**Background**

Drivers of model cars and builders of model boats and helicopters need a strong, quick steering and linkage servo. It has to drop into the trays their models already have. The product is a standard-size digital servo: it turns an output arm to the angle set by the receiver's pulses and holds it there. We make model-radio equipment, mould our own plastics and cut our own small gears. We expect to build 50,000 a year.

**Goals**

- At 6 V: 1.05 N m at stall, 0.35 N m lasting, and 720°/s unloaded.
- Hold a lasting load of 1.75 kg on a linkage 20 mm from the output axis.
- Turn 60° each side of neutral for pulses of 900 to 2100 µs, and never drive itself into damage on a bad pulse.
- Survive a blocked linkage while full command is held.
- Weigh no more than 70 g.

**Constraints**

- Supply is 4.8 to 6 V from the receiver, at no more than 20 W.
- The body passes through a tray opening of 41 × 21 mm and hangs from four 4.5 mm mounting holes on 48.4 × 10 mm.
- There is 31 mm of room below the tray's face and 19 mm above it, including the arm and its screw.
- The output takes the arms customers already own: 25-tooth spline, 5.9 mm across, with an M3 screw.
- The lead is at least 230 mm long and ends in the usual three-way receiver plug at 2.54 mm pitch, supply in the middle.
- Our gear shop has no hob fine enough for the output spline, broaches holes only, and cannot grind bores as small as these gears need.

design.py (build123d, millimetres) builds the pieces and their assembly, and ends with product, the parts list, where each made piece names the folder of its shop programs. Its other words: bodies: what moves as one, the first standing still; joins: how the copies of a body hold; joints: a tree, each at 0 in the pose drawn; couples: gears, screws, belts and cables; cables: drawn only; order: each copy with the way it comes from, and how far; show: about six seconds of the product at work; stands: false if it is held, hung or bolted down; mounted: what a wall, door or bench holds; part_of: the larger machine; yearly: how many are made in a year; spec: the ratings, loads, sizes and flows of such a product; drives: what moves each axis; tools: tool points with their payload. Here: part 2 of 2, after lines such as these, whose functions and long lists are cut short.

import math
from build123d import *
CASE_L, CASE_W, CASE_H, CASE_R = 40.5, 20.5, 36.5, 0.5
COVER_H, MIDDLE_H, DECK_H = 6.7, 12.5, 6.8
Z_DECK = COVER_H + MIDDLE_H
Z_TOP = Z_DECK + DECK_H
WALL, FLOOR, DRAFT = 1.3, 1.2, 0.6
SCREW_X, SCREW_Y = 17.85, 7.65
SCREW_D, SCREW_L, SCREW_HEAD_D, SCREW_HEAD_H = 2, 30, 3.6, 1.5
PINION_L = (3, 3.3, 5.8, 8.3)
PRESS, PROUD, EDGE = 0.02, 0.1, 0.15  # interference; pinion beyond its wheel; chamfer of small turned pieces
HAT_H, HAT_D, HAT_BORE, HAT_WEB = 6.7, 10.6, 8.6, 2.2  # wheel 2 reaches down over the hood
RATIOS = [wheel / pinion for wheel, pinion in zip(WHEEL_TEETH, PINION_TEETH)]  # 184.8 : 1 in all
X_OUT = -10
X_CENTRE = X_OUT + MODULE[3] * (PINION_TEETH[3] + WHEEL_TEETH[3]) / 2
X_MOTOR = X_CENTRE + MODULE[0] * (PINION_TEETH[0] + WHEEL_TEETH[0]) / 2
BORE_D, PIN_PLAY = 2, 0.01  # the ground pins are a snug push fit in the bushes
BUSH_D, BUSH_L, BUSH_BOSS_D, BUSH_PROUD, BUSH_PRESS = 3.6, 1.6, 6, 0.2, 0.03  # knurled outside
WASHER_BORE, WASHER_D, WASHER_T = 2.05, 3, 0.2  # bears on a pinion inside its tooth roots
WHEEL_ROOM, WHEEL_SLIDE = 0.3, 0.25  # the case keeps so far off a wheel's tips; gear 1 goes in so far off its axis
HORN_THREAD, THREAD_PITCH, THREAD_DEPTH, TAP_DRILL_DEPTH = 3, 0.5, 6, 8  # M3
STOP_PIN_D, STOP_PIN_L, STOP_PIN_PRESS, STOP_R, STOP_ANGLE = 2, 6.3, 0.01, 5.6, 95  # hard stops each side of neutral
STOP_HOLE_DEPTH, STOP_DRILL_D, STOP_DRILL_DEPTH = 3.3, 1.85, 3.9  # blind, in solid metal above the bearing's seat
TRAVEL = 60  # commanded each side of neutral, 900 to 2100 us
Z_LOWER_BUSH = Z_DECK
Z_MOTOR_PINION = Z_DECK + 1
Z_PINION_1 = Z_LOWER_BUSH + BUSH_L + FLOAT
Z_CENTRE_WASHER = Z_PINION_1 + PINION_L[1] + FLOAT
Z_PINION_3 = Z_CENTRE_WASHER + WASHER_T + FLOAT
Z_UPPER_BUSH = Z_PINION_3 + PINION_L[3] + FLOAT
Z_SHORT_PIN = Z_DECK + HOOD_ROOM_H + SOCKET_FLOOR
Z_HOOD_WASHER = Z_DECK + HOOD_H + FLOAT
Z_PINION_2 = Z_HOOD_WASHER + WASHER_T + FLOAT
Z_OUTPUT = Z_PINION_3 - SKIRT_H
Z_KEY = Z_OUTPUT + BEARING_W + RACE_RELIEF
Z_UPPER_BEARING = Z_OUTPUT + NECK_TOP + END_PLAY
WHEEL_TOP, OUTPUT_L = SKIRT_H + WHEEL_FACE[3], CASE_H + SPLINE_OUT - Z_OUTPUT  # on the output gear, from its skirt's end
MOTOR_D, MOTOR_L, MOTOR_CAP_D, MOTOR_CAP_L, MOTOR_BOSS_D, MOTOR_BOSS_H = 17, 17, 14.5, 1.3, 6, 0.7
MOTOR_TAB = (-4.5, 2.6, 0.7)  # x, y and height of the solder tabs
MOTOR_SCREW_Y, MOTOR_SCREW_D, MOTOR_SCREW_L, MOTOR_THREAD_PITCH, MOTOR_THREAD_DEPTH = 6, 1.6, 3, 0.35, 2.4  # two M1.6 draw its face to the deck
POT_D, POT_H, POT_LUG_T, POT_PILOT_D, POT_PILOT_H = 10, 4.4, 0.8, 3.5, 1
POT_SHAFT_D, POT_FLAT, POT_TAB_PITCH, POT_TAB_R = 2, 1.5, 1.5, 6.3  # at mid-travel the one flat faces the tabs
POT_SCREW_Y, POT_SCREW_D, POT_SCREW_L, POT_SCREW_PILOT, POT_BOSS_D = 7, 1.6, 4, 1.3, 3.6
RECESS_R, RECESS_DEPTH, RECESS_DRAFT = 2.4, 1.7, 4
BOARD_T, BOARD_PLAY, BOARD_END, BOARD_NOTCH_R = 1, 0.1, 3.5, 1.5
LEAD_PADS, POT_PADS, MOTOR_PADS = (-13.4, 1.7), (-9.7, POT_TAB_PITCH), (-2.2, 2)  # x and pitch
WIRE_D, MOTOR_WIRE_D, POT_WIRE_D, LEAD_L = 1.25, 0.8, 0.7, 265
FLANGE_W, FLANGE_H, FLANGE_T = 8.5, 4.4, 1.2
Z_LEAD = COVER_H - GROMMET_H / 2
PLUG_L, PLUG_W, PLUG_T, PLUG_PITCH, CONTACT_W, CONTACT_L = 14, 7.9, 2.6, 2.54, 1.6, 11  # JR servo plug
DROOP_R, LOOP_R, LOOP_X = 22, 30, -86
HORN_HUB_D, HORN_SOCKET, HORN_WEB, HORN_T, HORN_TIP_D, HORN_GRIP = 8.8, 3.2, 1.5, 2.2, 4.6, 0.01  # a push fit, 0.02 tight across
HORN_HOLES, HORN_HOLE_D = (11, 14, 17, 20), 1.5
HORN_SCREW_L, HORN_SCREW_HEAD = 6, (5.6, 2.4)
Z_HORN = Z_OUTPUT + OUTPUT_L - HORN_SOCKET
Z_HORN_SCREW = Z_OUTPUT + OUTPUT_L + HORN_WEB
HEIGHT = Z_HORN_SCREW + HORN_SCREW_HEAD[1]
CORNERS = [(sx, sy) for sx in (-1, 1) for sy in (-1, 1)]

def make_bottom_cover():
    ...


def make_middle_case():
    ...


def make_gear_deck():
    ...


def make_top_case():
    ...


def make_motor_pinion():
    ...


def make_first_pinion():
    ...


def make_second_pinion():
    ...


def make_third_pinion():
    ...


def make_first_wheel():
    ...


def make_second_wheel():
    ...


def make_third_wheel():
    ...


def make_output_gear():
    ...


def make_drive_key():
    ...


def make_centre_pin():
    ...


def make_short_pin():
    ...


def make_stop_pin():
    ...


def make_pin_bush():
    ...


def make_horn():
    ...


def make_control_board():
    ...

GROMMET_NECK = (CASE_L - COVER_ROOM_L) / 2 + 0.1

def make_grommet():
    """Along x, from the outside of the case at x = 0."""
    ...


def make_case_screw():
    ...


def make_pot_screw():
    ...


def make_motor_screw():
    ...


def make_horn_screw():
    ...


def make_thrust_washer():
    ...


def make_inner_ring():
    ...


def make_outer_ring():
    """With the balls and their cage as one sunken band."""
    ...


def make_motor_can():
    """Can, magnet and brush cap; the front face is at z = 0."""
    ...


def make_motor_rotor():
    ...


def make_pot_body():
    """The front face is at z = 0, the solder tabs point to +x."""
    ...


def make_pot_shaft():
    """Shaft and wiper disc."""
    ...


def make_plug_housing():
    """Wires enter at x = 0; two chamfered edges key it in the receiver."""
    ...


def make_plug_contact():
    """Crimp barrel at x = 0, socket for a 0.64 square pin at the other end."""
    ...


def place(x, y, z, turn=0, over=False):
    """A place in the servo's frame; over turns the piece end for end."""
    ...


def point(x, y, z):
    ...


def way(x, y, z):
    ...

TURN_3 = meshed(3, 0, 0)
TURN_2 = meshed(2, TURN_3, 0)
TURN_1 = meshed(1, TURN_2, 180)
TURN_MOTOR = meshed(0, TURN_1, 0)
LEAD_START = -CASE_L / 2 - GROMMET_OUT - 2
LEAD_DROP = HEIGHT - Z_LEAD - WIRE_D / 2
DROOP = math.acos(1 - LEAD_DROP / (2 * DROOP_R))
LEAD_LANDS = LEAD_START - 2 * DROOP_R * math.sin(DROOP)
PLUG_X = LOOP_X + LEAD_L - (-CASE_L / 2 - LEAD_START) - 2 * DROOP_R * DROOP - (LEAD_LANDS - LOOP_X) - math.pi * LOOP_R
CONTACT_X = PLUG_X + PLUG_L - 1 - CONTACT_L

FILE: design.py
def cable(d, colour, *stations):
    return {"d": d, "finish": f"{colour} plastic", "through": [["case", list(at), list(heading)] for at, heading in stations]}


def lead_wire(k, colour):
    """k counts across the flat lead: -1 ground, 0 supply, 1 signal."""
    y, z, floor = k * WIRE_D, HEIGHT - Z_LEAD, WIRE_D / 2
    return cable(WIRE_D, colour,
                 (point(LEAD_PADS[0], -k * LEAD_PADS[1], COVER_H - WIRE_D / 2), (-1, 0, 0)),
                 ((GROMMET_NECK + FLANGE_T - CASE_L / 2, y, z), (-1, 0, 0)),
                 ((LEAD_START, y, z), (-1, 0, 0)),
                 (((LEAD_START + LEAD_LANDS) / 2, y, z - LEAD_DROP / 2), (-math.cos(DROOP), 0, -math.sin(DROOP))),
                 ((LEAD_LANDS, y, floor), (-1, 0, 0)),
                 ((LOOP_X, y, floor), (-1, 0, 0)),
                 ((LOOP_X - LOOP_R + y, LOOP_R, floor), (0, 1, 0)),
                 ((LOOP_X, 2 * LOOP_R - y, floor), (1, 0, 0)),
                 ((PLUG_X - 14, 2 * LOOP_R - y, floor), (1, 0, 0)),
                 ((PLUG_X - 1, 2 * LOOP_R - k * PLUG_PITCH, PLUG_T / 2), (1, 0, 0)),
                 ((CONTACT_X, 2 * LOOP_R - k * PLUG_PITCH, PLUG_T / 2), (1, 0, 0)))


def pot_wire(k, colour):
    """A loop from the potentiometer's tab to the board, long enough to solder with the board lifted."""
    x, y, z, r = X_OUT + POT_TAB_R, k * POT_TAB_PITCH, Z_DECK - POT_H + POT_LUG_T / 2, 2.45
    return cable(POT_WIRE_D, colour,
                 (point(x, y, z), way(1, 0, 0)),
                 (point(x + r, y, z - r), way(0, 0, -1)),
                 (point(x, y, z - 2 * r), way(-1, 0, 0)),
                 (point(POT_PADS[0] + r, y, z - 2 * r), way(-1, 0, 0)),
                 (point(POT_PADS[0], y, COVER_H + BOARD_T), way(0, 0, -1)))


def motor_wire(side, colour):
    x, y, height = MOTOR_TAB
    z = Z_DECK - MOTOR_L - height + 0.2
    return cable(MOTOR_WIRE_D, colour,
                 (point(MOTOR_PADS[0], side * MOTOR_PADS[1] / 2, COVER_H), way(0, 0, -1)),
                 (point(X_MOTOR - MOTOR_CAP_D / 2, side * y, z), way(1, 0, 0)),
                 (point(X_MOTOR + x, side * y, z), way(1, 0, 0)))


if __name__ == "__main__":
    case_screw, pot_screw, motor_screw = make_case_screw(), make_pot_screw(), make_motor_screw()
    bush, washer, contact = make_pin_bush(), make_thrust_washer(), make_plug_contact()
    assembly = Compound(children=[
        place(0, 0, 0) * make_bottom_cover(),  # Bottom cover-1
        place(0, 0, COVER_H) * make_middle_case(),  # Middle case-1
        place(0, 0, Z_DECK) * make_gear_deck(),  # Gear deck-1
        place(0, 0, Z_TOP) * make_top_case(),  # Top case-1
        *[place(sx * SCREW_X, sy * SCREW_Y, RECESS_DEPTH, 45 * (sx + sy == 2), over=True) * case_screw for sx, sy in CORNERS],  # Case screw
        place(X_MOTOR, 0, Z_DECK) * make_motor_can(),  # Motor can-1
        place(X_MOTOR, 0, Z_DECK) * make_motor_rotor(),  # Motor rotor-1
        *[place(X_MOTOR, side * MOTOR_SCREW_Y, Z_DECK + FLOOR) * motor_screw for side in (-1, 1)],  # Motor screw
        place(X_MOTOR, 0, Z_MOTOR_PINION, TURN_MOTOR) * make_motor_pinion(),  # Motor pinion-1
        place(X_CENTRE, 0, Z_PINION_1 + PROUD, TURN_1) * make_first_wheel(),  # First wheel-1
        place(X_CENTRE, 0, Z_PINION_1, TURN_1) * make_first_pinion(),  # First pinion-1
        place(X_MOTOR, 0, Z_PINION_2 + PROUD + HAT_WEB - HAT_H, TURN_2) * make_second_wheel(),  # Second wheel-1
        place(X_MOTOR, 0, Z_PINION_2, TURN_2) * make_second_pinion(),  # Second pinion-1
        place(X_CENTRE, 0, Z_PINION_3 + PINION_L[3] - PROUD, TURN_3, over=True) * make_third_wheel(),  # Third wheel-1
        place(X_CENTRE, 0, Z_PINION_3 + PINION_L[3], TURN_3, over=True) * make_third_pinion(),  # Third pinion-1
        place(X_OUT, 0, Z_OUTPUT) * make_output_gear(),  # Output gear-1
        place(X_OUT - STOP_R, 0, Z_OUTPUT + WHEEL_TOP - STOP_HOLE_DEPTH) * make_stop_pin(),  # Stop pin-1
        place(X_CENTRE, 0, Z_LOWER_BUSH) * make_centre_pin(),  # Centre pin-1
        place(X_MOTOR, 0, Z_SHORT_PIN) * make_short_pin(),  # Short pin-1
        place(X_CENTRE, 0, Z_LOWER_BUSH) * bush,  # Pin bush-1
        *[place(x, 0, Z_UPPER_BUSH + BUSH_L, over=True) * bush for x in (X_CENTRE, X_MOTOR)],  # Pin bush
        place(X_CENTRE, 0, Z_CENTRE_WASHER) * washer,  # Thrust washer-1
        place(X_MOTOR, 0, Z_HOOD_WASHER) * washer,  # Thrust washer-2
        place(X_OUT, 0, Z_OUTPUT) * make_inner_ring(),  # Lower bearing inner ring-1
        place(X_OUT, 0, Z_OUTPUT) * make_outer_ring(),  # Lower bearing outer ring-1
        place(X_OUT, 0, Z_UPPER_BEARING) * make_inner_ring(),  # Upper bearing inner ring-1
        place(X_OUT, 0, Z_UPPER_BEARING) * make_outer_ring(),  # Upper bearing outer ring-1
        place(X_OUT, 0, Z_KEY) * make_drive_key(),  # Drive key-1
        place(X_OUT, 0, Z_DECK) * make_pot_body(),  # Potentiometer body-1
        place(X_OUT, 0, Z_DECK) * make_pot_shaft(),  # Potentiometer shaft-1
        *[place(X_OUT, side * POT_SCREW_Y, Z_DECK - POT_H, over=True) * pot_screw for side in (-1, 1)],  # Potentiometer screw
        place(0, 0, COVER_H) * make_control_board(),  # Control board-1
        place(-CASE_L / 2, 0, Z_LEAD) * make_grommet(),  # Grommet-1
        place(X_OUT, 0, Z_HORN) * make_horn(),  # Horn-1
        place(X_OUT, 0, Z_HORN_SCREW) * make_horn_screw(),  # Horn screw-1
        Location((PLUG_X, 2 * LOOP_R, PLUG_T / 2)) * make_plug_housing(),  # Plug housing-1
        *[Location((CONTACT_X, 2 * LOOP_R + k * PLUG_PITCH, PLUG_T / 2)) * contact for k in (-1, 0, 1)],  # Plug contact
    ])

OUT, IN = way(0, 0, 1), way(0, 0, -1)  # toward the spline, toward the bottom cover
MOTOR = "coreless DC motor 1717, 6 V, 23500 rpm, 1.53 ohm, 9 mN m and 3.9 A at stall, knurled 2 mm shaft, 2 x M1.6 in its face"
POT = "servo potentiometer 5k linear, 220 degrees, 2 mm D shaft"
PLUG = "JR servo plug, 3 crimp sockets at 2.54 mm, 4 A peak"
BEARING = "ball bearing MR106 6x10x2.5"
BLACK, HARD_ANODISED = "#24282c plastic", "#77797a anodised aluminium"


def made(folder, material, finish):
    return {"folder": folder, "material": material, "finish": finish}


def forming_screw(d, length, pitch):
    return {"bought": f"thread-forming screw for plastics {d} x {length}, cross pan head", "material": "steel", "finish": "blackened steel",
            "threads": [{"male": True, "d": d, "pitch": -pitch, "from": [0, 0, 0], "to": [0, 0, -length]}]}


def hinge(name, x, z, **more):
    return {"name": name, "type": "hinge", "on": "case", "moves": name, "at": point(x, 0, z), "axis": OUT, **more}


def put(*copies, way=OUT, travel=20):
    return {"put": list(copies), "from": way, "travel": travel}


product = {
    "name": "Digital metal-gear servo, standard size",
    "yearly": 50000,
    "part_of": "radio-controlled model",
    "stands": False,
    "mounted": ["Top case-1"],
    "pieces": {
        "Bottom cover": made("bottom_cover", "PA6-GF30", BLACK),
        "Middle case": made("middle_case", "aluminium 6063-T6", "#b8323f anodised aluminium"),
        "Gear deck": made("gear_deck", "PA6-GF30", BLACK),
        "Top case": made("top_case", "PA6-GF30", BLACK),
        "Motor pinion": made("motor_pinion", "brass C360", "brass"),
        "First wheel": made("first_wheel", "aluminium 7075-T6", HARD_ANODISED),
        "Second wheel": made("second_wheel", "aluminium 7075-T6", HARD_ANODISED),
        "Third wheel": made("third_wheel", "aluminium 7075-T6", HARD_ANODISED),
        "First pinion": made("first_pinion", "case-hardening steel 16MnCr5", "steel"),
        "Second pinion": made("second_pinion", "case-hardening steel 16MnCr5", "steel"),
        "Third pinion": made("third_pinion", "case-hardening steel 16MnCr5", "steel"),
        "Output gear": {**made("output_gear", "aluminium 7075-T6", HARD_ANODISED),
                        "threads": [{"male": False, "d": HORN_THREAD, "pitch": THREAD_PITCH, "from": [0, 0, OUTPUT_L], "to": [0, 0, OUTPUT_L - THREAD_DEPTH]}]},
        "Centre pin": made("centre_pin", "bearing steel 100Cr6", "steel"),
        "Short pin": made("short_pin", "bearing steel 100Cr6", "steel"),
        "Stop pin": made("stop_pin", "bearing steel 100Cr6", "steel"),
        "Pin bush": made("pin_bush", "brass C360", "brass"),
        "Drive key": made("drive_key", "PA6", "white plastic"),
        "Horn": made("horn", "PA6-GF30", BLACK),
        "Grommet": made("grommet", "TPE", "black rubber"),
        "Control board": made("control_board", "FR4", "green plastic"),
        "Case screw": forming_screw(SCREW_D, SCREW_L, 0.6),
        "Potentiometer screw": forming_screw(POT_SCREW_D, POT_SCREW_L, 0.5),
        "Horn screw": {"bought": f"ISO7045 M{HORN_THREAD}x{HORN_SCREW_L}", "finish": "blackened steel"},  # bought with a nylon locking patch on its thread
        "Motor screw": {"bought": f"ISO7045 M{MOTOR_SCREW_D}x{MOTOR_SCREW_L}", "finish": "zinc steel"},  # with the same patch
        "Thrust washer": {"bought": f"shim washer {BORE_D}x{WASHER_D}x{WASHER_T}, phosphor bronze", "material": "phosphor bronze", "finish": "brass"},
        "Motor can": {"bought": MOTOR, "material": "steel", "finish": "zinc steel", "grams": 17.3,
                      "threads": [{"male": False, "d": MOTOR_SCREW_D, "pitch": MOTOR_THREAD_PITCH, "from": [0, y, 0], "to": [0, y, -MOTOR_THREAD_DEPTH]}
                                  for y in (-MOTOR_SCREW_Y, MOTOR_SCREW_Y)]},
        "Motor rotor": {"bought": MOTOR, "material": "copper", "finish": "copper", "grams": 2.5},
        "Potentiometer body": {"bought": POT, "material": "PBT-GF30", "finish": "dark grey plastic", "grams": 1.3},
        "Potentiometer shaft": {"bought": POT, "material": "brass", "finish": "brass", "grams": 0.5},
        "Upper bearing inner ring": {"bought": BEARING, "material": "bearing steel 100Cr6", "finish": "steel", "grams": 0.2},
        "Upper bearing outer ring": {"bought": BEARING, "material": "bearing steel 100Cr6", "finish": "steel", "grams": 0.35},
        "Lower bearing inner ring": {"bought": BEARING, "material": "bearing steel 100Cr6", "finish": "steel", "grams": 0.2},
        "Lower bearing outer ring": {"bought": BEARING, "material": "bearing steel 100Cr6", "finish": "steel", "grams": 0.35},
        "Plug housing": {"bought": PLUG, "material": "PA6", "finish": "black plastic", "grams": 0.25},
        "Plug contact": {"bought": PLUG, "material": "phosphor bronze", "finish": "brass", "grams": 0.08},
    },
    "bodies": {
        "case": ["Middle case-1"],
        "output": ["Output gear-1", "Stop pin-1", "Drive key-1", "Potentiometer shaft-1", "Upper bearing inner ring-1", "Lower bearing outer ring-1", "Horn-1", "Horn screw-1"],
        "gear 3": ["Third wheel-1", "Third pinion-1"],
        "gear 2": ["Second wheel-1", "Second pinion-1"],
        "gear 1": ["First wheel-1", "First pinion-1"],
        "rotor": ["Motor rotor-1", "Motor pinion-1"],
    },
    "joins": [
        ["Motor pinion-1", "Motor rotor-1", "press"],
        *[[f"{gear} wheel-1", f"{gear} pinion-1", "press"] for gear in ("First", "Second", "Third")],
        ["Pin bush-1", "Gear deck-1", "press"],
        ["Pin bush-2", "Top case-1", "press"],
        ["Pin bush-3", "Top case-1", "press"],
        ["Short pin-1", "Gear deck-1", "press"],
        ["Stop pin-1", "Output gear-1", "press"],
        ["Drive key-1", "Output gear-1", "press"],
        ["Drive key-1", "Potentiometer shaft-1", "press"],
        ["Horn-1", "Output gear-1", "press"],
        ["Upper bearing outer ring-1", "Top case-1", "press"],
        ["Lower bearing outer ring-1", "Output gear-1", "press"],
        # The inner rings are size-for-size push fits, so that top case and output gear lift off by hand
        ["Upper bearing inner ring-1", "Output gear-1", "press"],
        ["Lower bearing inner ring-1", "Gear deck-1", "press"],
    ],
    "joints": [
        hinge("output", X_OUT, Z_UPPER_BEARING, range=[-TRAVEL, TRAVEL]),
        hinge("gear 3", X_CENTRE, Z_PINION_3 + PINION_L[3] / 2),
        hinge("gear 2", X_MOTOR, Z_PINION_2 + PINION_L[2] / 2),
        hinge("gear 1", X_CENTRE, Z_PINION_1 + PINION_L[1] / 2),
        hinge("rotor", X_MOTOR, Z_DECK),
    ],
    "couples": [
        {"follows": "gear 3", "drive": "output", "ratio": -RATIOS[3], "between": ["Third pinion-1", "Output gear-1"]},
        {"follows": "gear 2", "drive": "gear 3", "ratio": -RATIOS[2], "between": ["Second pinion-1", "Third wheel-1"]},
        {"follows": "gear 1", "drive": "gear 2", "ratio": -RATIOS[1], "between": ["First pinion-1", "Second wheel-1"]},
        {"follows": "rotor", "drive": "gear 1", "ratio": -RATIOS[0], "between": ["Motor pinion-1", "First wheel-1"]},
    ],
    # Held to 3.3 A at 6 V on the plug, the motor stalls at 8 mN m: 8 mN m x 184.8 x 0.71 = 1.05 N m, a third of it for long; 23500 rpm / 184.8 = 0.079 s for 60 degrees.
    "drives": [{"joint": "output", "by": ["Motor can-1", "Motor rotor-1"], "rated": 0.35, "peak": 1.05, "speed": 720, "brake": False}],
    "tools": [{"on": "Horn-1", "at": point(X_OUT + HORN_HOLES[-1], 0, Z_HORN_SCREW - HORN_T / 2), "payload_kg": 1.75}],
    # Rails: V+, 4.8 to 6 V and 3.3 A at stall, from the receiver by the red and brown wires (26 AWG) to J1; 3.3 V and 10 mA from regulator U2.
    # Command: pulses of 900 to 2100 us by the orange wire, J1 and R1 to controller U1.
    # Motor: MOSFET bridge Q3 to Q6 (rated 12 A or more), J2, red and black wires. Potentiometer: 3.3 V, U1's converter and ground at J3, red, white and black wires.
    # U1 holds the target within 60 degrees of neutral whatever the pulse, and drives back to it from anywhere between the hard stops.
    # It stops the motor when the wiper reads past 104 degrees, beyond the stops, as R6 makes an open one do.
    # It reads the supply current across R7 (10 milliohm, in the bridge's return) and shortens the drive pulses to hold the average to 3.3 A, in a stall and in reversing.
    # After 1 s of full drive, or of drive held at this limit, without movement (19 K in the winding) it cuts back to a third, 1.15 A and 2 W, until the output moves.
    # There is no brake, fan or stop button: cutting V+ stops the servo.
    "cables": [
        lead_wire(-1, "brown"), lead_wire(0, "red"), lead_wire(1, "orange"),
        motor_wire(1, "red"), motor_wire(-1, "black"),
        pot_wire(1, "red"), pot_wire(0, "white"), pot_wire(-1, "black"),
    ],
    "order": [
        {"group": "motor", "steps": [{"put": ["Motor can-1", "Motor rotor-1"]}, put("Motor pinion-1")]},
        {"group": "deck", "steps": [
            {"put": ["Gear deck-1"]}, put("Pin bush-1"), put("Short pin-1"),
            put("Potentiometer body-1", "Potentiometer shaft-1", way=IN), put("Potentiometer screw-1", "Potentiometer screw-2", way=IN),
            put("@motor", way=IN), put("Motor screw-1", "Motor screw-2")]},
        {"group": "top", "steps": [{"put": ["Top case-1"]}, put("Pin bush-2", "Pin bush-3", way=IN), put("Upper bearing inner ring-1", "Upper bearing outer ring-1", way=IN)]},
        {"group": "first gear", "steps": [{"put": ["First pinion-1"]}, put("First wheel-1", way=IN)]},
        {"group": "second gear", "steps": [{"put": ["Second pinion-1"]}, put("Second wheel-1", way=IN)]},
        {"group": "third gear", "steps": [{"put": ["Third pinion-1"]}, put("Third wheel-1")]},
        {"group": "output shaft", "steps": [{"put": ["Output gear-1"]}, put("Stop pin-1"), put("Drive key-1", way=IN),
                                            put("Lower bearing inner ring-1", "Lower bearing outer ring-1", way=IN)]},
        {"put": ["Middle case-1"]},
        put("@deck", travel=25),
        {"put": ["@first gear"], "path": [[-WHEEL_SLIDE, 0, 0], way(0, 0, 20)]},
        put("Centre pin-1"),
        put("Thrust washer-1", "Thrust washer-2"),
        put("@second gear"),
        put("@output shaft"),
        put("@third gear"),
        put("@top"),
        put("Control board-1", way=IN),
        put("Grommet-1", way=IN),
        put("Bottom cover-1", way=IN),
        put(*[f"Case screw-{k + 1}" for k in range(len(CORNERS))], way=IN, travel=34),
        put("Horn-1"),
        put("Horn screw-1"),
        put("Plug housing-1", "Plug contact-1", "Plug contact-2", "Plug contact-3", way=IN),
    ],
    "show": [
        {"move": {"output": TRAVEL}, "seconds": 1.2},
        {"move": {"output": -TRAVEL}, "seconds": 1.8},
        {"move": {"output": TRAVEL / 2}, "seconds": 1.2},
        {"move": {"output": -TRAVEL / 2}, "seconds": 1},
        {"move": {"output": 0}, "seconds": 0.8},
    ],
    "spec": {"grams": 61, "volts": 6, "watts": 20, "loads": [{"joint": "output", "newton_metres": 1.05}]},
}
